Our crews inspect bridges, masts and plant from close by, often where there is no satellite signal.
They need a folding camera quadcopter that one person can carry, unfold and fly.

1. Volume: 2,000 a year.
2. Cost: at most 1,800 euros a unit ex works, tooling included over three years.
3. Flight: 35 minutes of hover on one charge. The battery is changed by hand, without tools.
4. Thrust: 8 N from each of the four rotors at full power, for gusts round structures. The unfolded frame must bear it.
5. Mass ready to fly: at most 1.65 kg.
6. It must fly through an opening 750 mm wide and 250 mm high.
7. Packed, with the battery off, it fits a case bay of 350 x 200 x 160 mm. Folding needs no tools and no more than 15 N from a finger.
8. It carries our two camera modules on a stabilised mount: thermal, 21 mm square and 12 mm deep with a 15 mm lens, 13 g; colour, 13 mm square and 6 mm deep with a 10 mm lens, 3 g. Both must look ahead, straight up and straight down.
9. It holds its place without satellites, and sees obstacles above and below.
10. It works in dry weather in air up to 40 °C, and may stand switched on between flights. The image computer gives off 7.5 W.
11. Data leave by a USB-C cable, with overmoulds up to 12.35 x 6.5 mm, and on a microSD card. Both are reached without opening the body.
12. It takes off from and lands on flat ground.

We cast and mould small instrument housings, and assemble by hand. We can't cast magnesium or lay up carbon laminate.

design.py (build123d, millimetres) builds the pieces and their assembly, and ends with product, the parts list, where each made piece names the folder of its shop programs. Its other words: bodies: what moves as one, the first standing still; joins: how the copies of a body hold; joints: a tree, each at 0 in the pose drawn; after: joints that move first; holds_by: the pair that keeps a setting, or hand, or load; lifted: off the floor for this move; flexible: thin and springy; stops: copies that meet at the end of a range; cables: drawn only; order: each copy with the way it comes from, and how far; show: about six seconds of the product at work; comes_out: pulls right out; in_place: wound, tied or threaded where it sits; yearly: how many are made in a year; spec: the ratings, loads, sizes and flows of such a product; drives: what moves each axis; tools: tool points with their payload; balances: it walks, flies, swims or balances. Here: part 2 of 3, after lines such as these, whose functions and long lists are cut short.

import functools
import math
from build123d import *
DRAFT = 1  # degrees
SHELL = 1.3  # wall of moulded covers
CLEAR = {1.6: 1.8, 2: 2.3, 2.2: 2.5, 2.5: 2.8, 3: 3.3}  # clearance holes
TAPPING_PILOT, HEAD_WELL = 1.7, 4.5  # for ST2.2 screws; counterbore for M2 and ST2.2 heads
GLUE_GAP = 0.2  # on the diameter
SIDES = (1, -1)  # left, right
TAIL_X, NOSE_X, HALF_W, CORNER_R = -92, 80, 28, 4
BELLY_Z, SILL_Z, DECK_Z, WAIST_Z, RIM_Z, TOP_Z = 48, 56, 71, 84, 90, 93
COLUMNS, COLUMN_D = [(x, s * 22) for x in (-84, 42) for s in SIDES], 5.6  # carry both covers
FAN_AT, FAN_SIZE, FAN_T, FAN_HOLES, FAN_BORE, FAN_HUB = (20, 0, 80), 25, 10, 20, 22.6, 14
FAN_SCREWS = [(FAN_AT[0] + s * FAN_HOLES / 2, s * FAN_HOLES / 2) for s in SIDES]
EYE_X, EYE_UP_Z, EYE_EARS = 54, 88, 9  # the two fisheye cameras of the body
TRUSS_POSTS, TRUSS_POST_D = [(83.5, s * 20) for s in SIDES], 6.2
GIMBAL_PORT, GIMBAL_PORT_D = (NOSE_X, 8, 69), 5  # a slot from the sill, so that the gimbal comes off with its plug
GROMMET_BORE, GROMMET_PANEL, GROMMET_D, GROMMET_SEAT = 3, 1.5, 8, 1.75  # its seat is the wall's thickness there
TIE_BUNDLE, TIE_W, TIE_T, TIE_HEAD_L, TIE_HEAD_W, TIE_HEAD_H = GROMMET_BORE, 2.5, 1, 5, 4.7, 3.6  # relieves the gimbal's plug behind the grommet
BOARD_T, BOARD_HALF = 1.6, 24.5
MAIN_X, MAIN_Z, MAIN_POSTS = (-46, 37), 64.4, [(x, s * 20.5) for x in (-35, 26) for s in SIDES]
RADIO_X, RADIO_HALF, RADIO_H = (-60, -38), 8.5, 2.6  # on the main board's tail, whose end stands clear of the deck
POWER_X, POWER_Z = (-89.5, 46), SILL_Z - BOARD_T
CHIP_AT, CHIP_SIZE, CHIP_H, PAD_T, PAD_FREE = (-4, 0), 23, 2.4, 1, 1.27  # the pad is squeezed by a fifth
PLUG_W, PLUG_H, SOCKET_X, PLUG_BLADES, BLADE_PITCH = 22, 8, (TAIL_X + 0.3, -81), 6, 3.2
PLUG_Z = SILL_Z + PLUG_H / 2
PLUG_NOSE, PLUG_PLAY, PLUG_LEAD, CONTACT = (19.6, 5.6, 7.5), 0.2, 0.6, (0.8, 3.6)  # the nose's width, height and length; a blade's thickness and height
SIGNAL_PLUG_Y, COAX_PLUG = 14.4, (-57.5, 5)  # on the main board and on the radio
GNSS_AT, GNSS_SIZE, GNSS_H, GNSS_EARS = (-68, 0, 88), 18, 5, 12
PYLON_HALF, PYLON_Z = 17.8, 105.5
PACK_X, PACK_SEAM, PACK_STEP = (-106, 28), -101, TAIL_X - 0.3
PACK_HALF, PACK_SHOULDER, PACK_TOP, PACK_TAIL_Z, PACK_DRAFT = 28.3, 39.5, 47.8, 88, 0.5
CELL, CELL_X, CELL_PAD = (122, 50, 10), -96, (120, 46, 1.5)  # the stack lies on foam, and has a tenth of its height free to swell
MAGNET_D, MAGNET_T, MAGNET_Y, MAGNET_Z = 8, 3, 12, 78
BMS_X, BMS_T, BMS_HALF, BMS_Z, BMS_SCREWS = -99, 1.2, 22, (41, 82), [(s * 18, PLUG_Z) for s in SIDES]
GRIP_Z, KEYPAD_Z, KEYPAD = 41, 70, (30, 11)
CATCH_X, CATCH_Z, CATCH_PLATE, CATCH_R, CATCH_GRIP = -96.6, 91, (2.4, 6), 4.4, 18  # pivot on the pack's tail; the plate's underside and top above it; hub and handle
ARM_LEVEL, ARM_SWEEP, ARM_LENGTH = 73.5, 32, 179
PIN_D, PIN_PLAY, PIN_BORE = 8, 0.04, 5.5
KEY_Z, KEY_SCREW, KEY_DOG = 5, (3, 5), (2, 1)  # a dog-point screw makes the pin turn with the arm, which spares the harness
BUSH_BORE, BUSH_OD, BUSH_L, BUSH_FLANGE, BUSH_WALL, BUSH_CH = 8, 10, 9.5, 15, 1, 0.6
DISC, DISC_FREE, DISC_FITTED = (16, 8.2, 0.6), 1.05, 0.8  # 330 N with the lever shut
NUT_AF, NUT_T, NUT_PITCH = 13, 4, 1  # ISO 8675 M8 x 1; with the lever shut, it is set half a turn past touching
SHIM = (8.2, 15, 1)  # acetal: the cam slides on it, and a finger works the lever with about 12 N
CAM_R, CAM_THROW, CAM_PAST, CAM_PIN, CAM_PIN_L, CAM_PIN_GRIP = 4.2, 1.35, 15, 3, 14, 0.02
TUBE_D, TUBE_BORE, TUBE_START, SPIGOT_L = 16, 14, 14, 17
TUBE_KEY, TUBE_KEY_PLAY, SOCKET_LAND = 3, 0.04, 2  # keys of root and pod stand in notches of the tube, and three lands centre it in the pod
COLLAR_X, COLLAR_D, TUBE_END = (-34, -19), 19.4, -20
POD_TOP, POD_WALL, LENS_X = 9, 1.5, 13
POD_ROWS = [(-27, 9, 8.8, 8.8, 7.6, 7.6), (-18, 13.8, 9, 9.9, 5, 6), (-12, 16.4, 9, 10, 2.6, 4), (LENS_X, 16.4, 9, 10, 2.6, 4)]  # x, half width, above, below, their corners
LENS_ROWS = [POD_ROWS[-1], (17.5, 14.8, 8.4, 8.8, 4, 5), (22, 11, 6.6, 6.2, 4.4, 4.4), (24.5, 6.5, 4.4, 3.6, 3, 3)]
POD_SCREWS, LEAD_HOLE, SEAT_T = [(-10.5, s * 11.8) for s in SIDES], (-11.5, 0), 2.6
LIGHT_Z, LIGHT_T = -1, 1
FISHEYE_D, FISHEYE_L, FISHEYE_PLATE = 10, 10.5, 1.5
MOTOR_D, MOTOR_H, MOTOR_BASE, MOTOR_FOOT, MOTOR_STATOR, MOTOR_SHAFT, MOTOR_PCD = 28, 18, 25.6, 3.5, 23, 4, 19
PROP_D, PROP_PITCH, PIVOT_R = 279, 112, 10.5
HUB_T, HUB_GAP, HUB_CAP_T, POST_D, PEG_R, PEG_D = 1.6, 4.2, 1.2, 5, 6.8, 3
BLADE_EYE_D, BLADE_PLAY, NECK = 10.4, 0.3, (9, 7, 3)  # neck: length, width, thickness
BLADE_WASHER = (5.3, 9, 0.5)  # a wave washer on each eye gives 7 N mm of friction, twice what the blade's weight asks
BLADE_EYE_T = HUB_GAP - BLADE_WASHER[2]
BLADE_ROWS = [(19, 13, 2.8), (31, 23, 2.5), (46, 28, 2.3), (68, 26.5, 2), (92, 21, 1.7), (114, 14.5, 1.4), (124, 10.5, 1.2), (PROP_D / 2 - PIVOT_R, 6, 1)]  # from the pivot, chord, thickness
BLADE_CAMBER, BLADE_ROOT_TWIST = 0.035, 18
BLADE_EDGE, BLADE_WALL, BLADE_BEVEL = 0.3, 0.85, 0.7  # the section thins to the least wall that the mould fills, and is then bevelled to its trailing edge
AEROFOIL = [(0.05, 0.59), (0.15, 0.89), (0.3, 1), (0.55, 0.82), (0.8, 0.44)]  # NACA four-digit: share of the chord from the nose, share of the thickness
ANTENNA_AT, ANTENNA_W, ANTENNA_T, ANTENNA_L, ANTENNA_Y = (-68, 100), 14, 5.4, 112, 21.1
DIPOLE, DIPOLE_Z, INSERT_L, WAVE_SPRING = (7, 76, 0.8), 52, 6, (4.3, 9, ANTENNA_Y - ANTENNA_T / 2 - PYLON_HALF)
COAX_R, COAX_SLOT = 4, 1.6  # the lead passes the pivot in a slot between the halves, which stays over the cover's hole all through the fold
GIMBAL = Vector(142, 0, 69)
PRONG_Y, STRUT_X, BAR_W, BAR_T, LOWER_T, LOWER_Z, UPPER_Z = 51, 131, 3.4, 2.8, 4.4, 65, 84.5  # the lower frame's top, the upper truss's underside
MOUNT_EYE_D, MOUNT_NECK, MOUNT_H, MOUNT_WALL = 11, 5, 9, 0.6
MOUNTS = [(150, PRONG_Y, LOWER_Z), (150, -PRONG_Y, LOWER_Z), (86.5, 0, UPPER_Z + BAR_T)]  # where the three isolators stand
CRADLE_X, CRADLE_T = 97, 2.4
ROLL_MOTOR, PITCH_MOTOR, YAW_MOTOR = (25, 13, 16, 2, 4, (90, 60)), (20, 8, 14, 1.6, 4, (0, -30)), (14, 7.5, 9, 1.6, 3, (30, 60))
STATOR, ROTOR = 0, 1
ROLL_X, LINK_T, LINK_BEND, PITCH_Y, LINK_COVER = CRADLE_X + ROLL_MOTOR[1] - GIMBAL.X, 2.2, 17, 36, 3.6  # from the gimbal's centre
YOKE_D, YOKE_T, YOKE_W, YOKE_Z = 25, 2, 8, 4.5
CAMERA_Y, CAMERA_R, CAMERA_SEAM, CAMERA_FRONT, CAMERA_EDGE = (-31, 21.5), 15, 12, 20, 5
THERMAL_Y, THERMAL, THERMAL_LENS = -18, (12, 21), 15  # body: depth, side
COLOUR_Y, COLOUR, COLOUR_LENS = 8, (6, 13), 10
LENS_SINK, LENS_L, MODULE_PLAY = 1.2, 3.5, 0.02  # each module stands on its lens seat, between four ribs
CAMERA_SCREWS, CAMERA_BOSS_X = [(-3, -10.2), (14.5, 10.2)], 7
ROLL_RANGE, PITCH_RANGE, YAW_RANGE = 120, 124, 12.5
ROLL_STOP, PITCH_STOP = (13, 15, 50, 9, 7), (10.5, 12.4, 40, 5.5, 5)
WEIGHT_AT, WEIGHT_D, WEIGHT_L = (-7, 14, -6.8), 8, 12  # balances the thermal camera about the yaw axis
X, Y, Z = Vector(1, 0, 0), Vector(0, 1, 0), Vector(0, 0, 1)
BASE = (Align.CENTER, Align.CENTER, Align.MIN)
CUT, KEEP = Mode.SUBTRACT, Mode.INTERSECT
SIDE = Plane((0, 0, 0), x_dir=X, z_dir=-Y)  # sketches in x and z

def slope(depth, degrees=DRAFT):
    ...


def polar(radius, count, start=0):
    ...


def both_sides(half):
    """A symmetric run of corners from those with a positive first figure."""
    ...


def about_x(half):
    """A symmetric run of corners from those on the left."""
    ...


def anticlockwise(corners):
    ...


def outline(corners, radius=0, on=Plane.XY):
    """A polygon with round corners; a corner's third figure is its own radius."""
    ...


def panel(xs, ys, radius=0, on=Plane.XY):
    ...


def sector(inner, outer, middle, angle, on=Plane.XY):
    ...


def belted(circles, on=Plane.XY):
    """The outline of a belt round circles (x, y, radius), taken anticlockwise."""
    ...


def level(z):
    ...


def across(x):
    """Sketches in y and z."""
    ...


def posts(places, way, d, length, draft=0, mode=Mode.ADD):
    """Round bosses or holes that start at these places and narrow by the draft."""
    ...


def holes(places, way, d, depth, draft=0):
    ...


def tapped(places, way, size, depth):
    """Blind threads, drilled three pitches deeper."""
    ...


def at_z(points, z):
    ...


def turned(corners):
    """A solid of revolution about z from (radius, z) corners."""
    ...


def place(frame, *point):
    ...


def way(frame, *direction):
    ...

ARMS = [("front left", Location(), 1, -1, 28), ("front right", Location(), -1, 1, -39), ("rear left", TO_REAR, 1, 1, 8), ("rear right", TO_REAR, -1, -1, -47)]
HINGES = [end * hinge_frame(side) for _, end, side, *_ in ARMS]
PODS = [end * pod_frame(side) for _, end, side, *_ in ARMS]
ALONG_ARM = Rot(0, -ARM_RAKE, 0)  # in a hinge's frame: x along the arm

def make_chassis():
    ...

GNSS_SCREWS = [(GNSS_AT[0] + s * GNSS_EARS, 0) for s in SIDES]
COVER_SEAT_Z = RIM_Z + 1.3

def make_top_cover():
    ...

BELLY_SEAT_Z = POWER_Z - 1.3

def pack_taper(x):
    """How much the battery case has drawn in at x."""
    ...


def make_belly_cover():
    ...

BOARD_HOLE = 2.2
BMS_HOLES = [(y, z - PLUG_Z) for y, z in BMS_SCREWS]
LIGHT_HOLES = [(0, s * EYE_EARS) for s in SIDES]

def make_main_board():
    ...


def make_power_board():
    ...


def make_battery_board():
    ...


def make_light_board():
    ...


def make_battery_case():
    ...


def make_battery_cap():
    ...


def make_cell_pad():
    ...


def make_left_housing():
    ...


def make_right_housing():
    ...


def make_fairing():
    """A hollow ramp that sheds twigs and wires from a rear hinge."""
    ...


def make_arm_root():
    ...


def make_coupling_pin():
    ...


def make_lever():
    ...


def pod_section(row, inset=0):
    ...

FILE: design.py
@functools.cache
def pod_body(inset=0):
    rows = [list(r) for r in POD_ROWS]
    if inset:  # the room begins behind the collar and runs out at the lens
        rows[0] = [COLLAR_X[1] - 1, 12.2, *rows[1][2:]]
        rows[1][1] -= 0.4
        rows[-1][0] += 1
    with BuildPart() as body:
        loft([pod_section(r, inset) for r in rows], ruled=True)
        if inset:
            add(pod_seam(top=20), mode=KEEP)
    return body.part


def pod_seam(play=0, top=0):
    """What lies on the cover's side of the seam."""
    x = COLLAR_X[1] + 0.4 + play
    with BuildPart() as side:
        extrude(outline([(x + slope(top, 2), top), (x - slope(20, 2), -20), (LENS_X + 5, -20), (LENS_X + 5, top)], on=SIDE), amount=20, both=True)
    return side.part


MOTOR_SCREWS = polar(MOTOR_PCD / 2, 4, 45)
POD_SEAM_SEAT = -1.3
LENS_LIP, LENS_PLAY, TOOTH_X, TOOTH = 2.6, 0.12, LENS_X - 1, (0.9, 5, 1)  # a tooth of the cover stands in a window of the lens's lip


def tube_socket():
    """Drafted between its three lands; the key stands at its floor, on the motor's side."""
    mouth, depth = COLLAR_X[0], TUBE_END - COLLAR_X[0]
    with BuildPart() as socket:
        posts([(mouth, 0, 0)], X, TUBE_D + 2.5 * GLUE_GAP, depth, 0.6)
        for k in range(3):
            land = outline([(mouth, TUBE_D / 2 + 0.4), (mouth + 2, TUBE_D / 2 + 0.04), (TUBE_END, TUBE_D / 2 + 0.04), (TUBE_END, TUBE_D), (mouth, TUBE_D)], on=SIDE.rotated((120 * k + 60, 0, 0)))
            extrude(land, amount=SOCKET_LAND / 2, both=True, mode=CUT)
        key = panel((TUBE_END - TUBE_KEY + 0.3, TUBE_END + 1), (-TUBE_KEY / 2, TUBE_KEY / 2), 0.5, level(TUBE_BORE / 2 - 0.4))
        extrude(key, amount=2, mode=CUT)
    return socket.part


@functools.cache
def pod_casting():
    roof = POD_TOP - 1
    with BuildPart() as part:
        add(pod_body())
        posts([(COLLAR_X[0], 0, 0)], X, COLLAR_D, COLLAR_X[1] - COLLAR_X[0] - 0.5)
        posts([(COLLAR_X[0] + 1.5, 0, 0)], X, COLLAR_D + 1.4, 3)
        add(pod_body(POD_WALL), mode=CUT)
        add(pod_seam(), mode=CUT)
        posts([(0, 0, roof)], -Z, MOTOR_BASE, SEAT_T - 1, 10)
        posts(at_z(LIGHT_HOLES, roof), -Z, 4.6, roof - LIGHT_Z, DRAFT)
        for x, y in POD_SCREWS:
            extrude(belted([(x, y, 2.4), (x, math.copysign(14, y), 1.3)], level(roof - 0.4)), amount=0.4 - roof, taper=DRAFT)
        add(tube_socket(), mode=CUT)
        holes([(TUBE_END - 1, 0, 0)], X, TUBE_BORE - 3, 3.5)
        holes(at_z(MOTOR_SCREWS, POD_TOP), -Z, CLEAR[3], SEAT_T)
        holes([(0, 0, POD_TOP)], -Z, 6.5, SEAT_T)
        with BuildSketch(Plane((*LEAD_HOLE, POD_TOP))):
            SlotOverall(6, 4.6)
        extrude(amount=-SEAT_T, mode=CUT)
    return part.part


def make_pod():
    with BuildPart() as part:
        add(pod_casting())
        tapped(at_z(LIGHT_HOLES, LIGHT_Z), Z, 2, 5)
        tapped(at_z(POD_SCREWS, 0), Z, 2, 5)
    return part.part


def tooth_plan(play=0):
    """On the cover's floor."""
    x, y = TOOTH[0] / 2 + play, TOOTH[1] / 2 + play
    return panel((TOOTH_X - x, TOOTH_X + x), (-y, y), 0.3, level(POD_WALL - POD_ROWS[-1][3]))


def make_pod_cover():
    floor = -POD_ROWS[-1][3]
    with BuildPart() as part:
        add(pod_body())
        add(pod_body(POD_WALL), mode=CUT)
        with BuildPart(mode=Mode.PRIVATE) as bosses:
            for x, y in POD_SCREWS:
                extrude(belted([(x, y, HEAD_WELL / 2 + 1), (x, math.copysign(15, y), 2)]), amount=floor, taper=-DRAFT)
            add(pod_body(POD_WALL / 2), mode=KEEP)
        add(bosses.part)
        add(pod_seam(0.1), mode=KEEP)
        posts([(0, 0, floor + 0.5)], -Z, FISHEYE_D + 6, 1.7, 35)
        holes([(0, 0, floor - 2)], Z, FISHEYE_D + 0.4, 4)
        extrude(tooth_plan(), amount=TOOTH[2], taper=2)
        holes(at_z(POD_SCREWS, 0), -Z, CLEAR[2], 2)
        holes(at_z(POD_SCREWS, POD_SEAM_SEAT), -Z, HEAD_WELL - 0.2, 10, -DRAFT)
    return part.part


def lens_room():
    first, *middle, last = LENS_ROWS
    with BuildPart() as room:
        loft([pod_section((LENS_X - LENS_LIP - 1, *first[1:]), POD_WALL + 1.1), pod_section((LENS_X + 0.5, *first[1:]), POD_WALL + 1.2), *[pod_section(r, wall) for r, wall in zip(middle, (2.3, 1.7))], pod_section((last[0] - 1.4, last[1] + 1, *last[2:]), 1.2)], ruled=True)
    return room.part


def make_light_lens():
    with BuildPart() as part:
        loft([pod_section(r) for r in LENS_ROWS], ruled=True)
        extrude(pod_section(LENS_ROWS[0], POD_WALL + LENS_PLAY), amount=-LENS_LIP)
        extrude(tooth_plan(LENS_PLAY), amount=2 * TOOTH[2], mode=CUT)
        add(lens_room(), mode=CUT)
        with Locations((LENS_X - LENS_LIP, 0, POD_TOP)):  # clears the motor's seat
            Box(2 * LENS_LIP, 17, 2 * SEAT_T + 0.6, mode=CUT)
    return part.part


# ================================================================ propeller
PIVOTS = polar(PIVOT_R, 3)
HUB_LOBE, HUB_BORE = BLADE_EYE_D / 2 - 0.7, MOTOR_SHAFT + 0.02  # the reamed bore centres the propeller
HUB_CORNERS = [(*p, HUB_LOBE) for p in polar(PIVOT_R + 2 * HUB_LOBE, 3)]


def hub_casting():
    with BuildPart() as part:
        extrude(outline(HUB_CORNERS), amount=HUB_T, taper=2)
        posts(at_z(PIVOTS, HUB_T), Z, POST_D, HUB_GAP, DRAFT)
        posts([(0, 0, HUB_T)], Z, MOTOR_SHAFT + 3.4, HUB_GAP, DRAFT)
        for x, y in polar(PEG_R, 3, 60):  # stops for the folding blades
            extrude(belted([(0, 0, PEG_D / 2 - 0.3), (x, y, PEG_D / 2)], level(HUB_T)), amount=HUB_GAP, taper=0.6)
        holes(at_z(PIVOTS, 0), Z, CLEAR[2.5] + 0.1, HUB_T + HUB_GAP, 0.6)
        holes([(0, 0, 0)], Z, MOTOR_SHAFT - 0.4, HUB_T + HUB_GAP, 0.6)
    return part.part


def make_hub():
    with BuildPart() as part:
        add(hub_casting())
        holes([(0, 0, 0)], Z, HUB_BORE, HUB_T + HUB_GAP)
    return part.part


def make_hub_cap():
    with BuildPart() as part:
        extrude(outline(HUB_CORNERS), amount=HUB_CAP_T)
        holes(at_z(PIVOTS, 0), Z, CLEAR[2.5], HUB_CAP_T)
        holes([(0, 0, 0)], Z, MOTOR_SHAFT, HUB_CAP_T)
    return part.part


def blade_section(x, upper, lower, nose):
    """Upper and lower face run from behind the nose to the trailing edge."""
    with BuildSketch() as sketch:
        with BuildLine():
            Spline(lower[0], nose, upper[0])
            Spline(*upper[:-1])
            Polyline(*upper[-2:], *reversed(lower[-2:]))
            Spline(*reversed(lower[:-1]))
        make_face()
    return across(x) * sketch.sketch


def aerofoil(x, chord, thickness):
    """Cambered, with a round nose and a bevelled trailing edge; it is set to the propeller's pitch."""
    twist = math.atan(PROP_PITCH / (2 * math.pi * (x + PIVOT_R))) if x > BLADE_ROWS[0][0] else math.radians(BLADE_ROOT_TWIST)

    def point(u, rise):
        along = chord * (0.5 - u)
        return along * math.cos(twist), along * math.sin(twist) + 4 * BLADE_CAMBER * chord * u * (1 - u) + rise

    walls = [*[(u, share * thickness + (1 - share) * BLADE_WALL * (u > 0.5)) for u, share in AEROFOIL], (1 - BLADE_BEVEL / chord, BLADE_WALL), (1, BLADE_EDGE)]
    return blade_section(x, *[[point(u, s * wall / 2) for u, wall in walls] for s in SIDES], point(0, 0))


def neck_section():
    length, width, thickness = NECK
    places = [0, *[u for u, _ in AEROFOIL[1:]], 1 - BLADE_BEVEL / width, 1]
    return blade_section(length, *[[(width * (0.5 - u), s * thickness / 2) for u in places] for s in SIDES], (width / 2, 0))


@functools.cache
def make_left_hand_blade():
    """Turns anticlockwise from above."""
    with BuildPart() as part:
        loft([neck_section(), *[aerofoil(*row) for row in BLADE_ROWS]])
        with Locations((NECK[0] / 2, 0)):
            Box(*NECK)
        Cylinder(BLADE_EYE_D / 2, BLADE_EYE_T)
        Cylinder((POST_D + BLADE_PLAY) / 2, BLADE_EYE_T, mode=CUT)
    return part.part


def make_right_hand_blade():
    with BuildPart() as part:
        add(mirror(make_left_hand_blade(), Plane.XZ, mode=Mode.PRIVATE))
    return part.part


# ================================================================ antenna
def antenna_outline(inset=0):
    """About its pivot, y up. The square heel stands on the cover when it is upright, the front edge when it is folded."""
    h = ANTENNA_W / 2 - inset
    if inset:
        return outline([(-h, 9), (h, 9), (h, ANTENNA_L - 22), (h - 1.5, ANTENNA_L - 4), (3.4 - h, ANTENNA_L - 4), (-h, ANTENNA_L - 36)], 1.5)
    return outline([(-h, -h, 0.8), (h, -h, h), (h, ANTENNA_L - 22, 100), (h - 1.8, ANTENNA_L, 3), (4.2 - h, ANTENNA_L, 3), (-h, ANTENNA_L - 36, 150)])


@functools.cache
def antenna_half():
    t = ANTENNA_T / 2
    with BuildPart() as part:
        extrude(antenna_outline(), amount=t)
        chamfer(part.edges().group_by(Axis.Z)[-1], 0.7)
        extrude(antenna_outline(1.4), amount=t - 1.2, mode=CUT)
        for y in (DIPOLE_Z - 25, DIPOLE_Z + 25):  # ribs that hold the dipole
            extrude(panel((-6, 6), (y - 0.5, y + 0.5), on=level(DIPOLE[2] / 2)), amount=t - 1.1 - DIPOLE[2] / 2)
        boss, edge = COAX_R - 0.9, ANTENNA_W / 2 + 1
        extrude(outline([(2, 11), (boss, 2), (boss, -2), (2, -edge), (edge, -edge), (edge, 6.5), (5.2, 7.5), (4.6, 11)]), amount=COAX_SLOT / 2, mode=CUT)
        holes([(0, 0, 0)], Z, 4.25, t)
    return part.part


def make_antenna_left_half():
    inner, run = ANTENNA_W / 2 - 1.4, (DIPOLE_Z - 21, DIPOLE_Z + 21)
    with BuildPart() as part:
        add(antenna_half())
        for s in SIDES:  # tongues that locate the other half for the weld
            extrude(panel(sorted((s * (inner - 0.95), s * (inner + 0.2))), run), amount=ANTENNA_T / 2 - 1.1)
            extrude(panel(sorted((s * (inner - 0.95), s * (inner - 0.05))), run), amount=-0.8)
    return part.part


def make_antenna_right_half():
    with BuildPart() as part:
        add(mirror(antenna_half(), Plane.XY, mode=Mode.PRIVATE))
    return part.part


# ================================================================ nose truss
def window(nodes, z):
    """The opening between bars that join these nodes."""
    with BuildSketch() as sketch:
        Polygon(*anticlockwise(nodes), align=None)
        offset(amount=-BAR_W / 2, kind=Kind.INTERSECTION)
        fillet(sketch.vertices(), 0.9)
    return level(z) * sketch.sketch


STRUT_FEET = [(STRUT_X, s * PRONG_Y) for s in SIDES]
FOOT_T = 4
# The underside of the upper truss and of the cradle's arms, from the side
UPPER_LINE = [(78, UPPER_Z), (119, UPPER_Z), (125.5, LOWER_Z), (140, LOWER_Z)]
CRADLE_LINE = [(78, LOWER_Z + MOUNT_H), (104, LOWER_Z + MOUNT_H), (118, 77.5), (135, 80), (143, LOWER_Z + MOUNT_H), (160, LOWER_Z + MOUNT_H)]


def upper_truss_casting():
    y, h, low = PRONG_Y, BAR_W / 2, LOWER_Z - 1
    tall, front = UPPER_Z + BAR_T - low + 1, NOSE_X + 0.6
    root, corner, knee, tip, waist, node = (front + h, 27), (93, y), (107, 33), (117, y), (99, 21), (99, 43.3)
    edge = [(92, 0, 0), (92, 8, 3), (108.3, 32.2, 6), (116.5, y - 2.3, 3), (STRUT_X + 3.2, y - 3.2, 2.6), (STRUT_X + 3.2, y + 3.4, 2.6), (114, y + 3.8, 20), (92.3, y + h + 0.6, 3), (front, 27.5, 4), (front, 0, 0)]
    with BuildPart() as part:
        extrude(outline([c for c in about_x(edge) if c[1]], on=level(low)), amount=tall, taper=0.6)
        (x0, z0), (x1, _), (x2, z2), (x3, _) = UPPER_LINE
        band = [(x0, z0), (x1, z0, 2), (x2, z2, 1), (x3, z2), (x3, z2 + FOOT_T), (x2 + 2.6, z2 + FOOT_T, 0.6), (x1 + 3.6, z0 + BAR_T, 3), (x0, z0 + BAR_T)]
        extrude(outline(band, on=SIDE), amount=y + 5, both=True, mode=KEEP)
        for s in SIDES:
            for nodes in ([root, node, corner], [corner, knee, tip], [(87.5, 27), (88.5, 14), (93, 12), waist, knee, node]):
                extrude(window([(u, s * v) for u, v in nodes], UPPER_Z - 0.5), amount=BAR_T + 1, mode=CUT)
        holes(at_z(TRUSS_POSTS, UPPER_Z), Z, CLEAR[2.5], BAR_T)
        holes([MOUNTS[2]], -Z, MOUNT_NECK, BAR_T)
    return part.part


def make_upper_truss():
    with BuildPart() as part:
        add(upper_truss_casting())
        holes(at_z(STRUT_FEET, LOWER_Z), Z, 2, FOOT_T)
    return part.part


def make_lower_frame():
    y, (tip, _, _), r = PRONG_Y, MOUNTS[0], MOUNT_EYE_D / 2
    edge = [(85.5, 15, 3), (95.8, 22.6, 5), (109.2, y - 3, 4), (tip, y - 2.8, 0), (tip, y + 2.8, 0), (105.4, y + 2.6, 6), (91.8, 27, 5), (NOSE_X + 0.5, 23.8, 2.5)]
    with BuildPart() as part:
        extrude(outline(about_x(edge), on=level(LOWER_Z)), amount=-LOWER_T, taper=2)
        posts(MOUNTS[:2], -Z, MOUNT_EYE_D, LOWER_T, 2)
        posts(at_z(STRUT_FEET, LOWER_Z), -Z, 7.8, LOWER_T, 2)
        for s in SIDES:  # toes ahead of the isolators' eyes
            extrude(belted([(tip + r - 0.6, s * y, 1.8), (tip + r + 2, s * y, 1.3)], level(LOWER_Z)), amount=-LOWER_T, taper=2)
        holes(at_z(TRUSS_POSTS, LOWER_Z), -Z, CLEAR[2.5], LOWER_T, -DRAFT)
        holes(at_z(STRUT_FEET, LOWER_Z), -Z, CLEAR[2], LOWER_T, -DRAFT)
        holes(MOUNTS[:2], -Z, MOUNT_NECK, BAR_T)
        holes([(x, v, z - BAR_T) for x, v, z in MOUNTS[:2]], -Z, MOUNT_NECK + 2.7, LOWER_T - BAR_T, -2)
    return part.part


def stop_block(stop, travel, motor, middle, on):
    """What the finger leaves of the circle, less the travel each way; both flanks have draft along the motor."""
    inner, outer, finger, *_ = stop
    return sector(inner, outer, middle, 2 * (180 - travel + math.degrees(slope(motor[1]) / outer)) - finger, on)


def motor_screws(motor, end):
    return polar(motor[2] / 2, 3, motor[5][end])


TAB_Z = MOUNTS[2][2] + MOUNT_H


def cradle_plate(x):
    r, z = ROLL_MOTOR[0] / 2, GIMBAL.Z
    corners = [(r - 1, z - r + 0.5, 9), (r + 0.5, LOWER_Z + MOUNT_H, 0), (r + 0.3, LOWER_Z + MOUNT_H + 5, 3), (5.6, UPPER_Z, 3), (5.2, TAB_Z + BAR_T, 0)]
    return outline(both_sides(corners), on=across(x))


def make_cradle():
    """Floats on the isolators and carries the roll motor."""
    y, back, low, tip, r = PRONG_Y, CRADLE_X - CRADLE_T, LOWER_Z + MOUNT_H, MOUNTS[0][0], MOUNT_EYE_D / 2
    arm = [(back, 10, 0), (CRADLE_X, 10, 0), (CRADLE_X, 13.8, 0), (115.5, y - 7, 5), (tip - 3, y - 7, 4), (tip, y - 4, 0), (tip - 4, y - 1, 0), (tip - 8, y - 3.8, 2), (113.5, y - 3.8, 6), (back, 16, 2)]
    with BuildPart() as arms:
        for s in SIDES:
            extrude(outline([(u, s * v, c) for u, v, c in arm], on=level(low)), amount=10, taper=0.6)
        posts([(x, v, low) for x, v, _ in MOUNTS[:2]], Z, MOUNT_EYE_D, BAR_T, 2)
        extrude(outline([*CRADLE_LINE, *[(x, z + (BAR_T if z == low and x > CRADLE_X + 9 else 3.4)) for x, z in reversed(CRADLE_LINE)]], on=SIDE), amount=y + 8, both=True, mode=KEEP)
    with BuildPart() as part:
        extrude(cradle_plate(CRADLE_X), amount=-CRADLE_T - 1)
        extrude(outline([(back + 0.3, GIMBAL.Z - 14), (CRADLE_X, GIMBAL.Z - 14), (CRADLE_X, TAB_Z + BAR_T), (back - 0.3, TAB_Z + BAR_T)], on=SIDE), amount=20, both=True, mode=KEEP)
        add(arms.part)
        extrude(outline(about_x([(back + 1, 5, 0), (MOUNTS[2][0] - r + 0.5, 5, 4.9)]), on=level(TAB_Z)), amount=BAR_T)
        extrude(Pos(0, 0, GIMBAL.Z) * stop_block(ROLL_STOP, ROLL_RANGE, ROLL_MOTOR, 90, across(CRADLE_X)), amount=ROLL_STOP[4], taper=DRAFT)
        holes([(x, v, z + MOUNT_H) for x, v, z in MOUNTS], Z, MOUNT_NECK, BAR_T)
        holes([(CRADLE_X, u, GIMBAL.Z + v) for u, v in motor_screws(ROLL_MOTOR, STATOR)], -X, CLEAR[2], 4)
        holes([(CRADLE_X, 0, GIMBAL.Z)], -X, 6, 4)
    return part.part


# ================================================================ gimbal, about its centre
LINK_R = PITCH_MOTOR[0] / 2 + 0.5
LINK_HALF = 6.5  # half height at the bend
LINK_KNEE = -LINK_R - 0.5  # x where the slanted part meets the pitch motor's plate
LINK_SLOT = (8, 3)  # for the gimbal's leads


def link_line(out=0):
    """The roll link's inner face in plan, or a line so far outside it."""
    return [(ROLL_X + LINK_T - 1.4 * out, LINK_BEND), (LINK_KNEE - 0.4 * out, PITCH_Y + out), (LINK_R + 2, PITCH_Y + out)]


def link_side(y, inset=0):
    """Its outline from the left."""
    return belted([(0, 0, LINK_R - inset), (ROLL_X - 4, 0, LINK_HALF - 0.6 - inset)], SIDE.offset(-y))


def link_hub(x, inset=0):
    return belted([(0, 0, ROLL_MOTOR[0] / 2 - inset), (LINK_BEND + 2, 0, LINK_HALF - 0.3 - inset)], across(x))


def link_band(inner, outer, inset=0, draft=0):
    with BuildPart() as band:
        extrude(outline([*link_line(inner), *reversed(link_line(outer))]), amount=LINK_R + 1, both=True)
        extrude(link_side(LINK_BEND, inset - slope(PITCH_Y + LINK_T - LINK_BEND, draft)), amount=-(PITCH_Y + 10 - LINK_BEND), taper=draft, mode=KEEP)
    return band.part


def make_roll_link():
    with BuildPart() as part:
        extrude(link_hub(ROLL_X), amount=LINK_T)
        with Locations((ROLL_X, LINK_BEND, 0)):
            Box(10, 20, 30, align=(Align.CENTER, Align.MIN, Align.CENTER), mode=CUT)
        add(link_band(0, LINK_T))
        with Locations((ROLL_X, 0, 0)):  # stays clear of the motor's face
            Box(10, 60, 30, align=(Align.MAX, Align.CENTER, Align.CENTER), mode=CUT)
        inner, outer, angle, length, _ = ROLL_STOP  # the finger of the roll stop, and the block of the pitch stop
        extrude(sector(inner - 2, outer, 270, angle, across(ROLL_X)), amount=LINK_T)
        extrude(sector(inner, outer, 270, angle, across(ROLL_X)), amount=-length, taper=DRAFT)
        extrude(stop_block(PITCH_STOP, PITCH_RANGE, PITCH_MOTOR, 180, SIDE.offset(-PITCH_Y)), amount=PITCH_STOP[4], taper=DRAFT)
        holes([(ROLL_X, u, v) for u, v in motor_screws(ROLL_MOTOR, ROTOR)], X, CLEAR[2], LINK_T)
        holes([(ROLL_X, 0, 0)], X, 6, LINK_T)
        holes([(u, PITCH_Y, v) for u, v in motor_screws(PITCH_MOTOR, STATOR)], Y, CLEAR[1.6], LINK_T)
        holes([(0, PITCH_Y, 0)], Y, 6, LINK_T)
        with BuildSketch(Plane((ROLL_X - 1, LINK_BEND + 5.5, 0), x_dir=Y, z_dir=X)):  # the harness crosses here
            SlotOverall(*LINK_SLOT)
        extrude(amount=16, mode=CUT)
        with BuildSketch(Plane((ROLL_X + LINK_T, LINK_BEND, 0), x_dir=Y, z_dir=X)):  # a level way leads under the hub cover to the slot
            SlotOverall(*LINK_SLOT)
        extrude(amount=2 * LINK_COVER, mode=CUT)
    return part.part


def make_link_cover():
    def body(inset):
        rear, far = ROLL_X + 0.2 + inset, PITCH_Y + 10
        with BuildPart() as solid:
            add(link_band(LINK_T - inset, LINK_T + LINK_COVER - inset, inset, 0.7))
            extrude(outline([(rear, LINK_BEND), (far, LINK_BEND), (far, far), (rear + slope(far - LINK_BEND), far)]), amount=far, both=True, mode=KEEP)
        return solid.part

    with BuildPart() as part:
        add(body(0))
        add(body(1.1), mode=CUT)
    return part.part


def make_hub_cover():
    face = ROLL_X + LINK_T
    with BuildPart() as part:
        extrude(link_hub(face), amount=LINK_COVER, taper=2)
        extrude(link_hub(face, 1.1), amount=LINK_COVER - 1, taper=2, mode=CUT)
        extrude(outline([*link_line(-0.05)[:2], (ROLL_X - 9, PITCH_Y), (ROLL_X - 9, LINK_BEND)]), amount=15, both=True, mode=CUT)
    return part.part


YOKE_Y = PITCH_Y - PITCH_MOTOR[1]


def make_yoke():
    """From the pitch motor into the camera, where it carries the yaw motor."""
    r = YAW_MOTOR[0] / 2 - 0.5
    with BuildPart() as part:
        posts([(0, YOKE_Y, 0)], -Y, YOKE_D, YOKE_T + 0.2, 8)
        ridge, middle = YOKE_Y - YOKE_T - 0.06, YOKE_Z - YOKE_T / 2  # the inner face is drafted both ways from the arm
        face = [(ridge + slope(abs(z), 0.6), middle + z) for z in (-YOKE_D, 0, YOKE_D)]
        extrude(outline([*face, (YOKE_Y, middle + YOKE_D), (YOKE_Y, middle - YOKE_D)], on=across(0)), amount=YOKE_D, both=True, mode=KEEP)
        with BuildSketch(level(YOKE_Z)):
            Circle(r)
            Rectangle(YOKE_W, YOKE_Y - 1, align=(Align.CENTER, Align.MIN))
        extrude(amount=-YOKE_T)
        inner, outer, angle, length, _ = PITCH_STOP
        extrude(sector(inner, outer, 0, angle, SIDE.offset(-YOKE_Y)), amount=-length, taper=DRAFT)
        holes([(u, YOKE_Y, v) for u, v in motor_screws(PITCH_MOTOR, ROTOR)], -Y, CLEAR[1.6], YOKE_T + 0.2)
        holes([(0, YOKE_Y, 0)], -Y, 4, YOKE_T + 0.2)
        holes(at_z(motor_screws(YAW_MOTOR, STATOR), YOKE_Z), -Z, CLEAR[1.6], YOKE_T)
        holes([(0, 0, YOKE_Z)], -Z, YAW_MOTOR[4] + 0.5, YOKE_T)  # for the yaw motor's lead
    return part.part


def camera_section(x, inset=0):
    return panel((CAMERA_Y[0] + inset, CAMERA_Y[1] - inset), (inset - CAMERA_R, CAMERA_R - inset), max(CAMERA_EDGE - inset, 3), across(x))


@functools.cache
def camera_body(inset=0):
    r, (right, left), seam = CAMERA_R - inset, CAMERA_Y, CAMERA_SEAM
    draw = slope(seam + CAMERA_R, 0.7)
    with BuildPart() as body:
        extrude(outline([(seam, -r), (seam, r), (-r, r - draw, r - 0.6), (-r, draw - r, r - 0.6)], on=SIDE), amount=-right + 1, both=True)
        extrude(outline([(seam, right + inset), (seam, left - inset), (-CAMERA_R - 1, left - inset - draw), (-CAMERA_R - 1, right + inset + draw)]), amount=CAMERA_R + 1, both=True, mode=KEEP)
        ends = [body.faces().sort_by(Axis.Y)[k] for k in (0, -1)]
        fillet([e for face in ends for e in face.edges() if e.center().X < seam - 0.1], CAMERA_EDGE - inset)
    return body.part


YAW_SEAT_Z, YAW_SEAT_T = YOKE_Z + YAW_MOTOR[1], 1.5
YAW_SCREWS = motor_screws(YAW_MOTOR, ROTOR)
CAMERA_WELL_X = CAMERA_BOSS_X - 1.4
SIDE_BOSS = (-3, CAMERA_Y[0], 0), 17


def make_camera_shell():
    with BuildPart() as inside:
        r = YAW_MOTOR[0] / 2  # seat of the yaw motor
        extrude(panel((-r, r), (YAW_SEAT_Z - 0.1, YAW_SEAT_Z + 3), on=across(-CAMERA_R)), amount=CAMERA_R + r, taper=0.55)
        posts([(CAMERA_BOSS_X, y, z) for y, z in CAMERA_SCREWS], -X, HEAD_WELL + 2.2, 22, -DRAFT)
        with BuildPart(mode=Mode.PRIVATE) as trough:  # for the balance weight
            _, y, z = WEIGHT_AT
            posts([(0, y, z)], -X, WEIGHT_D + 2, CAMERA_R, -0.6)
            extrude(outline([(0, z + 1.6), (-CAMERA_R, z + 1.8), (-CAMERA_R, 0), (0, 0)], on=SIDE), amount=CAMERA_Y[1], both=True, mode=CUT)
        add(trough.part)
        add(camera_body(SHELL / 2), mode=KEEP)
    with BuildPart() as part:
        add(camera_body())
        (x, y, z), d = SIDE_BOSS
        posts([(x, y + 0.8, z)], -Y, d, 1.6, 30)
        add(camera_body(SHELL), mode=CUT)
        add(inside.part)
        holes([WEIGHT_AT], X, WEIGHT_D + GLUE_GAP / 2, WEIGHT_L, -0.5)
        holes([(CAMERA_BOSS_X, y, z) for y, z in CAMERA_SCREWS], -X, CLEAR[2.2], 2)
        holes([(CAMERA_WELL_X, y, z) for y, z in CAMERA_SCREWS], -X, HEAD_WELL, 22, -0.6)
        holes(at_z(YAW_SCREWS, YAW_SEAT_Z - 0.2), Z, CLEAR[1.6], 2)
        holes(at_z(YAW_SCREWS, YAW_SEAT_Z + YAW_SEAT_T), Z, 3.6, 3)
        slot = [(CAMERA_SEAM + 1, YOKE_Z + 0.9), (CAMERA_SEAM + 1, -2.2), (-9.6, -1.8, 1), (-9.6, YOKE_Z + 0.5, 1)]
        extrude(outline(slot, on=SIDE.offset(-CAMERA_Y[1])), amount=SHELL + 0.7, mode=CUT)  # the yoke swings here
    return part.part


BEZEL_FACE, MODULE_X = CAMERA_FRONT - 1.5, CAMERA_FRONT - LENS_SINK - LENS_L


def bezel_room():
    with BuildPart() as room:
        loft([camera_section(CAMERA_SEAM - 1, SHELL - 0.05), camera_section(CAMERA_SEAM + 3.5, SHELL + 0.1), camera_section(BEZEL_FACE, 3.2)], ruled=True)
    return room.part


def make_camera_bezel():
    with BuildPart() as ribs:
        for y, (_, side), apart in ((THERMAL_Y, THERMAL, 6), (COLOUR_Y, COLOUR, 2.5)):
            edge, end = side / 2 + MODULE_PLAY, CAMERA_SEAM + 0.3
            for s in SIDES:
                rows = [(x, edge + slope(MODULE_X - x, 0.6) + lead, w) for x, lead, w in ((CAMERA_FRONT, 0, 0.55), (end + 0.6, 0, 0.46), (end, 0.6, 0.45))]  # x, foot, half thickness
                for v in (y - apart, y + apart):
                    loft([panel((v - w, v + w), sorted((s * z, s * CAMERA_R)), on=across(x)) for x, z, w in rows], ruled=True)
        loft([camera_section(CAMERA_SEAM, 0.6), camera_section(CAMERA_SEAM + 4, 0.7), camera_section(BEZEL_FACE + 0.3, 2.6)], ruled=True, mode=KEEP)
    with BuildPart() as part:
        loft([camera_section(CAMERA_SEAM), camera_section(CAMERA_SEAM + 4, 0.1), camera_section(CAMERA_FRONT, 2.6)], ruled=True)
        add(bezel_room(), mode=CUT)
        add(ribs.part)
        posts([(CAMERA_BOSS_X, y, z) for y, z in CAMERA_SCREWS], X, 4.2, BEZEL_FACE - CAMERA_BOSS_X + 0.3, -0.6)
        holes([(CAMERA_BOSS_X, y, z) for y, z in CAMERA_SCREWS], X, TAPPING_PILOT, 7)
        for y, d in ((THERMAL_Y, THERMAL_LENS), (COLOUR_Y, COLOUR_LENS)):
            posts([(BEZEL_FACE + 0.3, y, 0)], -X, d + 2.4, BEZEL_FACE + 0.3 - MODULE_X, DRAFT)
            holes([(CAMERA_FRONT, y, 0)], -X, d + GLUE_GAP, 5)
            holes([(CAMERA_FRONT, y, 0)], -X, d + 2.4, 1.1, 45)
    return part.part


# ================================================================ bought parts
HEADS = {("ISO7045", 1.6): (3.2, 1.3), ("ISO7045", 2): (4, 1.6), ("ISO7045", 2.5): (5, 2.1), ("ISO7380", 2.5): (4.7, 1.4), ("ISO7380", 3): (5.7, 1.65), ("TAPPING", 2.2): (4.2, 1.8)}


def make_screw(standard, d, length):
    head, high = HEADS[standard, d]
    rim = high * (0.15 if standard == "ISO7380" else 0.45)
    point = (0.2, 1.7) if standard == "TAPPING" else (0.38 * d, 0.12 * d)
    with BuildPart() as part:
        add(turned([(0, -length), (point[0], -length), (d / 2, point[1] - length), (d / 2, 0), (head / 2, 0), (head / 2, rim), (head * 0.4, high * 0.72), (head * 0.27, high), (0, high)]))
        with BuildSketch(level(high)):
            if standard == "ISO7380":
                RegularPolygon(d * 0.32, 6, major_radius=False)
            else:
                Rectangle(d, d * 0.25)
                Rectangle(d * 0.25, d)
        extrude(amount=-0.6 * high, mode=CUT)
    return part.part


def make_ring(bore, outside, thickness):
    return turned([(bore / 2, 0), (outside / 2, 0), (outside / 2, thickness), (bore / 2, thickness)])


def make_block(xs, ys, zs, radius=0):
    with BuildPart() as part:
        extrude(panel(xs, ys, radius, level(zs[0])), amount=zs[1] - zs[0])
    return part.part


def make_magnet():
    r = MAGNET_D / 2
    return turned([(0, 0), (r - 0.2, 0), (r, 0.2), (r, MAGNET_T - 0.2), (r - 0.2, MAGNET_T), (0, MAGNET_T)])


def make_bush():
    with BuildPart() as bush:
        with Locations((0, 0, BUSH_WALL - BUSH_L)):
            Cylinder(BUSH_OD / 2, BUSH_L, align=BASE)
        chamfer(bush.edges().filter_by(GeomType.CIRCLE).sort_by(Axis.Z)[0], BUSH_CH, slope(BUSH_CH, 20), reference=bush.faces().filter_by(GeomType.CYLINDER)[0])
        Cylinder(BUSH_FLANGE / 2, BUSH_WALL, align=BASE)
        Cylinder(BUSH_BORE / 2, 3 * BUSH_L, mode=CUT)
        fillet(bush.edges().filter_by(GeomType.CIRCLE).group_by(Axis.Z)[-1].sort_by(SortBy.RADIUS)[0], 0.9 * BUSH_WALL)  # the bend
        with Locations((0, -BUSH_FLANGE / 2, 0)):
            Box(0.1 + 0.008 * BUSH_OD, BUSH_FLANGE, 3 * BUSH_L, mode=CUT)  # the joint
    return bush.part

def make_disc_spring():
    """As fitted; it is DISC_FREE high when free."""
    outside, bore, t = DISC
    return turned([(outside / 2, 0), (outside / 2, t), (bore / 2 + 0.6, DISC_FITTED), (bore / 2, DISC_FITTED), (bore / 2, DISC_FITTED - t), (outside / 2 - 0.6, 0)])


def make_isolator():
    """A thin silicone ball, which springs by bending its wall, with a neck and a rim at each end."""
    n, h, t, w, bore, shoulder, belly = MOUNT_NECK / 2, MOUNT_H, BAR_T, MOUNT_WALL, 1.6, 3.3, MOUNT_EYE_D / 2
    with BuildPart() as part:
        with BuildSketch(SIDE):
            with BuildLine():
                Polyline((shoulder - w, w), (bore, w), (bore, -t - 1.3), (n + 0.5, -t - 1.3), (n + 1.2, -t), (n, -t), (n, 0), (shoulder, 0))
                ThreePointArc((shoulder, 0), (belly, h / 2), (shoulder, h))
                Polyline((shoulder, h), (n, h), (n, h + t), (n + 1.2, h + t), (n + 0.5, h + t + 1.3), (bore, h + t + 1.3), (bore, h - w), (shoulder - w, h - w))
                ThreePointArc((shoulder - w, h - w), (belly - w, h / 2), (shoulder - w, w))
            make_face()
        revolve(axis=Axis.Z)
    return part.part


def make_arm_tube():
    """From the pod's end. There it has one notch for a left arm and one for a right; the root's notch lies toward x."""
    with BuildPart() as part:
        add(make_ring(TUBE_BORE, TUBE_D, TUBE_L))
        for z, angle in ((TUBE_L, 0), *[(0, s * TUBE_TWIST) for s in SIDES]):
            with Locations(Rot(0, 0, angle) * Pos(TUBE_D / 2, 0, z)):
                Box(4, TUBE_KEY + TUBE_KEY_PLAY, 2 * TUBE_KEY, mode=CUT)
    return part.part


def make_radio():
    with BuildPart() as part:
        extrude(panel(RADIO_X, (-RADIO_HALF, RADIO_HALF), 0.5), amount=0.8)
        extrude(panel((COAX_PLUG[0] + 2.5, RADIO_X[1] - 0.6), (0.6 - RADIO_HALF, RADIO_HALF - 0.6), 0.5), amount=RADIO_H)  # shield
        posts([(COAX_PLUG[0], s * COAX_PLUG[1], 0) for s in SIDES], Z, 2, 2.05)  # U.FL sockets
    return part.part


def make_grommet():
    bore, neck, rim, t = GROMMET_BORE / 2, GIMBAL_PORT_D / 2, GROMMET_D / 2, GROMMET_PANEL
    return turned([(bore, t, 0.3), (rim, t, 0.6), (rim, 0, 0.6), (neck, 0), (neck, -t), (rim, -t, 0.6), (rim, -2 * t, 0.6), (bore, -2 * t, 0.3)])


def make_cable_tie():
    r = TIE_BUNDLE / 2
    with BuildPart() as tie:
        with Locations((-r - TIE_T / 2, 0, -r - TIE_HEAD_H / 2)):
            Box(TIE_HEAD_L, TIE_HEAD_W, TIE_HEAD_H)
            fillet(tie.edges().filter_by(Axis.Z), TIE_HEAD_L / 5)
            fillet(tie.faces().sort_by(Axis.Z)[0].edges(), TIE_T / 3)
            Box(TIE_T * 2, TIE_W + 0.6, TIE_HEAD_H, mode=CUT)  # the slot for the tail
            Box(TIE_T, TIE_W, TIE_HEAD_H)  # the tail, cut flush
        with BuildSketch(Plane.XZ):
            Circle(r + TIE_T)
            with Locations((-(r + TIE_T) / 2, -(r + TIE_T) / 2)):
                Rectangle(r + TIE_T, r + TIE_T)
            Circle(r, mode=CUT)
            with Locations((-r / 2, -r / 2)):
                Rectangle(r, r, mode=CUT)
        extrude(amount=TIE_W / 2, both=True)
    return tie.part


def make_key_screw():
    (d, length), (dog, reach) = KEY_SCREW, KEY_DOG
    with BuildPart() as part:
        add(turned([(0, -length), (dog / 2, -length), (dog / 2, reach - length), (d / 2, reach + 0.4 - length), (d / 2, -0.3), (d / 2 - 0.3, 0), (0, 0)]))
        with BuildSketch():
            RegularPolygon(d / 4, 6, major_radius=False)
        extrude(amount=-2, mode=CUT)
    return part.part


def make_nut():
    r, corner = NUT_AF / 2, NUT_AF / math.sqrt(3)
    with BuildPart() as part:
        with BuildSketch():
            RegularPolygon(r, 6, major_radius=False)
        extrude(amount=NUT_T)
        add(turned([(PIN_D / 2, 0), (r - 0.1, 0), (corner + 0.3, 0.8), (corner + 0.3, NUT_T - 0.8), (r - 0.1, NUT_T), (PIN_D / 2, NUT_T)]), mode=KEEP)
    return part.part


def make_dowel(d, length):
    r, c = d / 2, d / 10
    return turned([(0, 0), (r - c, 0), (r, c), (r, length - c), (r - c, length), (0, length)])


def make_shoulder_screw():
    with BuildPart() as part:
        add(turned([(0, -7), (1.2, -7), (1.5, -6.7), (1.5, -1.5), (1.1, -1.5), (1.1, 0), (2, 0), (2, 6), (3.5, 6), (3.5, 8.7), (3.2, 9), (0, 9)]))
        with BuildSketch(level(9)):
            RegularPolygon(1, 6, major_radius=False)
        extrude(amount=-1.5, mode=CUT)
    return part.part


def make_insert():
    return turned([(1.5, -INSERT_L), (2, -INSERT_L), (2, 0), (1.5, 0)])


BELL_T = 3.2


def make_motor_base():
    with BuildPart() as part:
        with BuildSketch():
            Circle(MOTOR_BASE / 2)
            with PolarLocations(MOTOR_BASE / 2, 4):
                Circle(4.3, mode=CUT)
        extrude(amount=MOTOR_FOOT)
        posts([(0, 0, 0)], Z, 10, MOTOR_H - BELL_T - 0.3)  # bearing tube, with two 4 x 9 x 4 ball bearings
        holes(at_z(MOTOR_SCREWS, 0), Z, 3, MOTOR_FOOT)
        holes([(0, 0, 0)], Z, MOTOR_SHAFT + 0.1, MOTOR_H)
    return part.part


def make_motor_windings():
    low, high, r = MOTOR_FOOT + 0.5, MOTOR_H - BELL_T - 0.5, MOTOR_STATOR / 2
    with BuildPart() as part:
        add(turned([(5, low), (r - 1, low), (r - 1, low + 1.2), (r, low + 1.2), (r, high - 1.2), (r - 1, high - 1.2), (r - 1, high), (5, high)]))
        with PolarLocations(r - 2, 12):
            Box(6, 0.9, 2 * MOTOR_H, mode=CUT)
    return part.part


def make_motor_bell():
    r, gap, low, under, s = MOTOR_D / 2, MOTOR_STATOR / 2 + 0.25, MOTOR_FOOT + 0.6, MOTOR_H - BELL_T, MOTOR_SHAFT / 2
    with BuildPart() as part:
        add(turned([(0, 0.5), (s, 0.5), (s, under), (gap, under), (gap, low), (r, low), (r, MOTOR_H - 0.7), (r - 0.7, MOTOR_H), (s, MOTOR_H), (s, MOTOR_H + 3.6), (s - 0.4, MOTOR_H + 4), (0, MOTOR_H + 4)]))
        with BuildSketch(level(under)):
            with PolarLocations(9, 3, 60):
                RectangleRounded(4.4, 9, 1.8)
        extrude(amount=BELL_T, mode=CUT)
        holes(at_z(PIVOTS, under), Z, 2.5, BELL_T)
    return part.part


def gimbal_thread(motor):
    return min(0.4 * motor[1], 3.6)


def make_gimbal_stator(motor):
    """Its mounting face is z = 0. Bearings and the angle sensor are inside."""
    d, length, _, screw, bore, _ = motor
    foot = gimbal_thread(motor)
    with BuildPart() as part:
        add(turned([(bore / 2 + 0.6, 0), (d / 2 - 0.4, 0), (d / 2 - 0.4, foot), (d / 2 - 1.7, foot), (d / 2 - 1.7, length - foot - 0.2), (bore / 2 + 0.6, length - foot - 0.2)]))
        holes(at_z(motor_screws(motor, STATOR), 0), Z, screw, foot)
    return part.part


def make_gimbal_rotor(motor):
    d, length, _, screw, bore, _ = motor
    foot = gimbal_thread(motor)
    with BuildPart() as part:
        add(turned([(bore / 2, 0.3), (bore / 2 + 0.55, 0.3), (bore / 2 + 0.55, length - foot), (d / 2 - 1.5, length - foot), (d / 2 - 1.5, foot + 0.3), (d / 2, foot + 0.3), (d / 2, length - 0.4), (d / 2 - 0.4, length), (bore / 2, length)]))
        holes(at_z(motor_screws(motor, ROTOR), length), -Z, screw, foot)
    return part.part


def make_fisheye():
    r, t = FISHEYE_D / 2, FISHEYE_PLATE
    with BuildPart() as part:
        extrude(panel((-6, 6), (-EYE_EARS - 2.4, EYE_EARS + 2.4), 2.4), amount=t)
        extrude(panel((-5.5, 5.5), (-5.5, 5.5), 1.5), amount=4.5)
        add(turned([(0, 0), (r, 0), (r, FISHEYE_L), (r - 0.6, FISHEYE_L), (r - 2, FISHEYE_L + 2, 3), (0, FISHEYE_L + 2)]))
        holes(at_z(LIGHT_HOLES, 0), Z, BOARD_HOLE, t)
    return part.part


def make_camera_module(body, lens):
    """Its front is z = 0."""
    (depth, side), r = body, lens / 2
    with BuildPart() as part:
        extrude(panel((-side / 2, side / 2), (-side / 2, side / 2), 2.5, level(-LENS_L)), amount=-depth)
        add(turned([(0, -4), (r, -4), (r, 0), (r - 1, 0), (r - 1.4, -0.6), (0, -0.2)]))
    return part.part


def make_fan_frame():
    with BuildPart() as part:
        with BuildSketch():
            RectangleRounded(FAN_SIZE, FAN_SIZE, 2.1)
            Circle(FAN_BORE / 2, mode=CUT)
            with GridLocations(FAN_HOLES, FAN_HOLES, 2, 2):
                Circle(1.4, mode=CUT)
        extrude(amount=FAN_T)
        with BuildSketch():
            Circle(FAN_HUB / 2)
            with PolarLocations(9, 3, -90):
                Rectangle(6, 3)
        extrude(amount=1.8)
    return part.part


def make_fan_rotor():
    with BuildPart() as part:
        posts([(0, 0, 2.2)], Z, FAN_HUB, FAN_T - 2.7)
        for k in range(7):
            with Locations(Rot(0, 0, 360 * k / 7) * Pos(8.3, 0, 5.9) * Rot(48, 0, 0)):
                Box(4.4, 7.5, 0.7)
    return part.part


def make_receiver():
    """Patch antenna up; its board's top is z = 0."""
    with BuildPart() as part:
        extrude(panel((-GNSS_EARS - 2.6, GNSS_EARS + 2.6), (-10, 10), 2), amount=-1)
        extrude(panel((-GNSS_SIZE / 2, GNSS_SIZE / 2), (-GNSS_SIZE / 2, GNSS_SIZE / 2), 2), amount=GNSS_H)
        extrude(panel((-7, 7), (-7, 7), 0.5), amount=-3)
        holes([(s * GNSS_EARS, 0, 0) for s in SIDES], -Z, 2.4, 1)
    return part.part


CONTACTS = [(k - (PLUG_BLADES - 1) / 2) * BLADE_PITCH for k in range(PLUG_BLADES)]


def plug_nose(x, grow=0):
    y, z = PLUG_NOSE[0] / 2 + grow, PLUG_NOSE[1] / 2 + grow
    return panel((-y, y), (PLUG_Z - z, PLUG_Z + z), 0.5, across(x))


def make_battery_socket():
    """On the aircraft: a shroud that centres the plug's nose before its blades enter."""
    mouth, floor, play = SOCKET_X[0], PACK_STEP + PLUG_NOSE[2] + 0.3, PLUG_PLAY / 2
    with BuildPart() as part:
        extrude(panel(SOCKET_X, (-PLUG_W / 2, PLUG_W / 2), 0.5, level(SILL_Z)), amount=PLUG_H)
        loft([plug_nose(mouth, play + PLUG_LEAD), plug_nose(mouth + PLUG_LEAD, play), plug_nose(floor, play)], ruled=True, mode=CUT)
        with Locations(*[(floor, y, PLUG_Z) for y in CONTACTS]):
            Box(floor - mouth - 3 * PLUG_LEAD, *CONTACT, align=(Align.MAX, Align.CENTER, Align.CENTER))
    return part.part


def make_battery_plug():
    """On the pack: its live contacts lie deep in flared slots."""
    tip, y, z = PACK_STEP + PLUG_NOSE[2], CONTACT[0] / 2 + 0.02, CONTACT[1] / 2 + PLUG_PLAY
    with BuildPart() as part:
        extrude(panel((-PLUG_W / 2, PLUG_W / 2), (PLUG_Z - PLUG_H / 2, PLUG_Z + PLUG_H / 2), 0.6, across(BMS_X)), amount=PACK_STEP - BMS_X)
        loft([plug_nose(PACK_STEP), plug_nose(tip - PLUG_LEAD), plug_nose(tip, -PLUG_LEAD)], ruled=True)
        for middle in CONTACTS:
            slot = [(PACK_STEP, middle + y), (tip - PLUG_LEAD, middle + y), (tip, middle + y + PLUG_LEAD / 2)]
            extrude(outline([*slot, *[(x, 2 * middle - v) for x, v in reversed(slot)]], on=level(PLUG_Z)), amount=z, both=True, mode=CUT)
    return part.part


def make_keypad():
    with BuildPart() as part:
        with BuildSketch():
            RectangleRounded(*KEYPAD, 2)
        extrude(amount=0.5)
        posts([(9, 0, 0.5)], Z, 7, 0.3, 45)
        with Locations(*[(3 * k - 11, 0, 0.5) for k in range(4)]):
            Cylinder(0.8, 0.3)
    return part.part


# ================================================================ where everything lies
def facing(at, out, x=None):
    """A place whose z points along out."""
    return Plane(Vector(at), x_dir=x, z_dir=out).location


FLIP = Rot(180, 0, 0)
MOTORS = [pod * Pos(0, 0, POD_TOP) for pod in PODS]
ROTORS = [facing(motor.position, way(motor, 0, 0, 1), polar(1, 1, arm[4])[0]) for motor, arm in zip(MOTORS, ARMS)]
HUBS = [rotor * Pos(0, 0, MOTOR_H) for rotor in ROTORS]
BLADES = [[Pos(place(hub, 0, 0, HUB_T + BLADE_EYE_T / 2)) * Rot(0, 0, arm[4] + 120 * k) * Pos(PIVOT_R, 0, 0) for k in range(3)] for hub, arm in zip(HUBS, ARMS)]
UPWARD = [1 if way(hinge, 0, 1, 0).Z > 0 else -1 for hinge in HINGES]  # along each hinge's y
ANTENNAS = [facing((ANTENNA_AT[0], s * ANTENNA_Y, ANTENNA_AT[1]), -Y, X) for s in SIDES]
ANTENNA_PIVOTS = [facing((ANTENNA_AT[0], s * PYLON_HALF, ANTENNA_AT[1]), Y * s) for s in SIDES]
EYES = [Pos(EYE_X, 0, EYE_UP_Z), Pos(EYE_X, 0, SILL_Z) * FLIP, *[pod * Pos(0, 0, LIGHT_Z - LIGHT_T) * FLIP for pod in PODS]]
GROMMET_AT = Vector(GIMBAL_PORT) - X * (GROMMET_SEAT - GROMMET_PANEL) / 2
AT_GIMBAL = Pos(GIMBAL)
ROLL_AT = facing((CRADLE_X, 0, GIMBAL.Z), X, Y)
PITCH_AT = facing(GIMBAL + Y * PITCH_Y, -Y, X)
YAW_AT = Pos(GIMBAL + Z * YOKE_Z)
BMS_AT = facing((BMS_X, 0, PLUG_Z), -X, -Y)
CATCH_AT = Pos(CATCH_X, 0, CATCH_Z - pack_taper(CATCH_X))
CELLS_AT = Pos(CELL_X, 0, SHELL + pack_taper(CELL_X)) * Rot(0, -PACK_DRAFT, 0)
TUBE_L = ARM_LENGTH + TUBE_END - TUBE_START
ROOT_KEYS = [way(hinge * ALONG_ARM, 0, 0, 1) for hinge in HINGES]
TUBE_TWIST = ROOT_KEYS[0].get_angle(way(PODS[0], 0, 0, 1))  # between the root's key and the pod's
CHIP_X, CHIP_Y = [[c + s * CHIP_SIZE / 2 for s in (-1, 1)] for c in CHIP_AT]
MAIN_TOP = MAIN_Z + BOARD_T


def behind_cradle(z):
    """The drafted back of the cradle's plate."""
    return CRADLE_X - CRADLE_T + 0.3 - 0.6 * (z - GIMBAL.Z + 14) / (TAB_Z + BAR_T - GIMBAL.Z + 14)


if __name__ == "__main__":
    housing, root, coupling, lever = (make_left_housing(), make_right_housing()), make_arm_root(), make_coupling_pin(), make_lever()
    bush, disc, nut, key, shim, dowel, fairing = make_bush(), make_disc_spring(), make_nut(), make_key_screw(), make_ring(*SHIM), make_dowel(CAM_PIN, CAM_PIN_L), make_fairing()
    tube, pod, pod_cover, lens, light = make_arm_tube(), make_pod(), make_pod_cover(), make_light_lens(), make_light_board()
    base, windings, bell, hub, hub_cap = make_motor_base(), make_motor_windings(), make_motor_bell(), make_hub(), make_hub_cap()
    left_blade, right_blade, left_half, right_half = make_left_hand_blade(), make_right_hand_blade(), make_antenna_left_half(), make_antenna_right_half()
    fisheye, magnet, isolator, insert, shoulder, wave = make_fisheye(), make_magnet(), make_isolator(), make_insert(), make_shoulder_screw(), make_ring(*WAVE_SPRING)
    blade_washer = make_ring(*BLADE_WASHER)
    dipole = make_block(*[(-v / 2, v / 2) for v in DIPOLE])
    cell = make_block((0, CELL[0]), (-CELL[1] / 2, CELL[1] / 2), (0, CELL[2]), 2)
    m16x4, m2x5, m2x6, m2x8 = make_screw("ISO7045", 1.6, 4), make_screw("ISO7045", 2, 5), make_screw("ISO7045", 2, 6), make_screw("ISO7045", 2, 8)
    m25x5, m25x8, m25x10, m25x14 = [make_screw("ISO7380", 2.5, length) for length in (5, 8, 10, 14)]
    m3x6, tapping = make_screw("ISO7380", 3, 6), make_screw("TAPPING", 2.2, 6.5)

    assembly = Compound(children=[
        Location() * make_chassis(),  # Chassis-1
        Location() * make_top_cover(),  # Top cover-1
        Location() * make_belly_cover(),  # Belly cover-1
        *[Pos(x, y, COVER_SEAT_Z) * m2x6 for x, y in COLUMNS],  # Top cover screw
        *[Pos(x, y, BELLY_SEAT_Z) * FLIP * m2x8 for x, y in COLUMNS],  # Belly screw
        Pos(0, 0, MAIN_Z) * make_main_board(),  # Main board-1
        *[Pos(x, y, MAIN_Z) * FLIP * m2x5 for x, y in MAIN_POSTS],  # Board screw
        Location() * make_block(CHIP_X, CHIP_Y, (MAIN_TOP, MAIN_TOP + CHIP_H), 0.5),  # Processor-1
        Location() * make_block(CHIP_X, CHIP_Y, (MAIN_TOP + CHIP_H, MAIN_TOP + CHIP_H + PAD_FREE), 1),  # Thermal pad-1
        Pos(0, 0, MAIN_TOP) * make_radio(),  # Radio module-1
        Pos(0, 0, POWER_Z) * make_power_board(),  # Power board-1
        Location() * make_battery_socket(),  # Battery socket-1
        Pos(FAN_AT) * make_fan_frame(),  # Fan frame-1
        Pos(FAN_AT) * make_fan_rotor(),  # Fan rotor-1
        *[Pos(x, y, FAN_AT[2] + FAN_T) * m25x14 for x, y in FAN_SCREWS],  # Fan screw
        Pos(GNSS_AT) * make_receiver(),  # Satellite receiver-1
        *[Pos(x, y, GNSS_AT[2] - 1) * FLIP * tapping for x, y in GNSS_SCREWS],  # Receiver screw
        *[eye * fisheye for eye in EYES],  # Fisheye camera
        *[eye * Pos(x, y, FISHEYE_PLATE) * m2x6 for eye in EYES for x, y in LIGHT_HOLES],  # Fisheye screw
        *[facing((TAIL_X + 0.15, s * MAGNET_Y, MAGNET_Z), X) * magnet for s in SIDES],  # Body magnet
        facing(GROMMET_AT, X) * make_grommet(),  # Grommet-1
        facing(GROMMET_AT - X * (2 * GROMMET_PANEL + TIE_HEAD_W / 2), Z, Y) * make_cable_tie(),  # Cable tie-1

        Location() * make_battery_case(),  # Battery case-1
        Location() * make_battery_cap(),  # Battery cap-1
        CELLS_AT * Pos((CELL[0] - CELL_PAD[0]) / 2, 0, 0) * make_cell_pad(),  # Cell pad-1
        *[CELLS_AT * Pos(0, 0, CELL_PAD[2] + k * CELL[2]) * cell for k in range(3)],  # Cell
        BMS_AT * make_battery_board(),  # Battery board-1
        *[BMS_AT * Pos(x, y, BMS_T) * tapping for x, y in BMS_HOLES],  # Battery board screw
        Location() * make_battery_plug(),  # Battery plug-1
        *[facing((PACK_STEP, s * MAGNET_Y, MAGNET_Z), -X) * magnet for s in SIDES],  # Battery magnet
        facing((PACK_X[0] + 0.7, 0, KEYPAD_Z), -X, -Y) * make_keypad(),  # Keypad-1
        CATCH_AT * insert,  # Catch insert-1
        CATCH_AT * wave,  # Catch washer-1
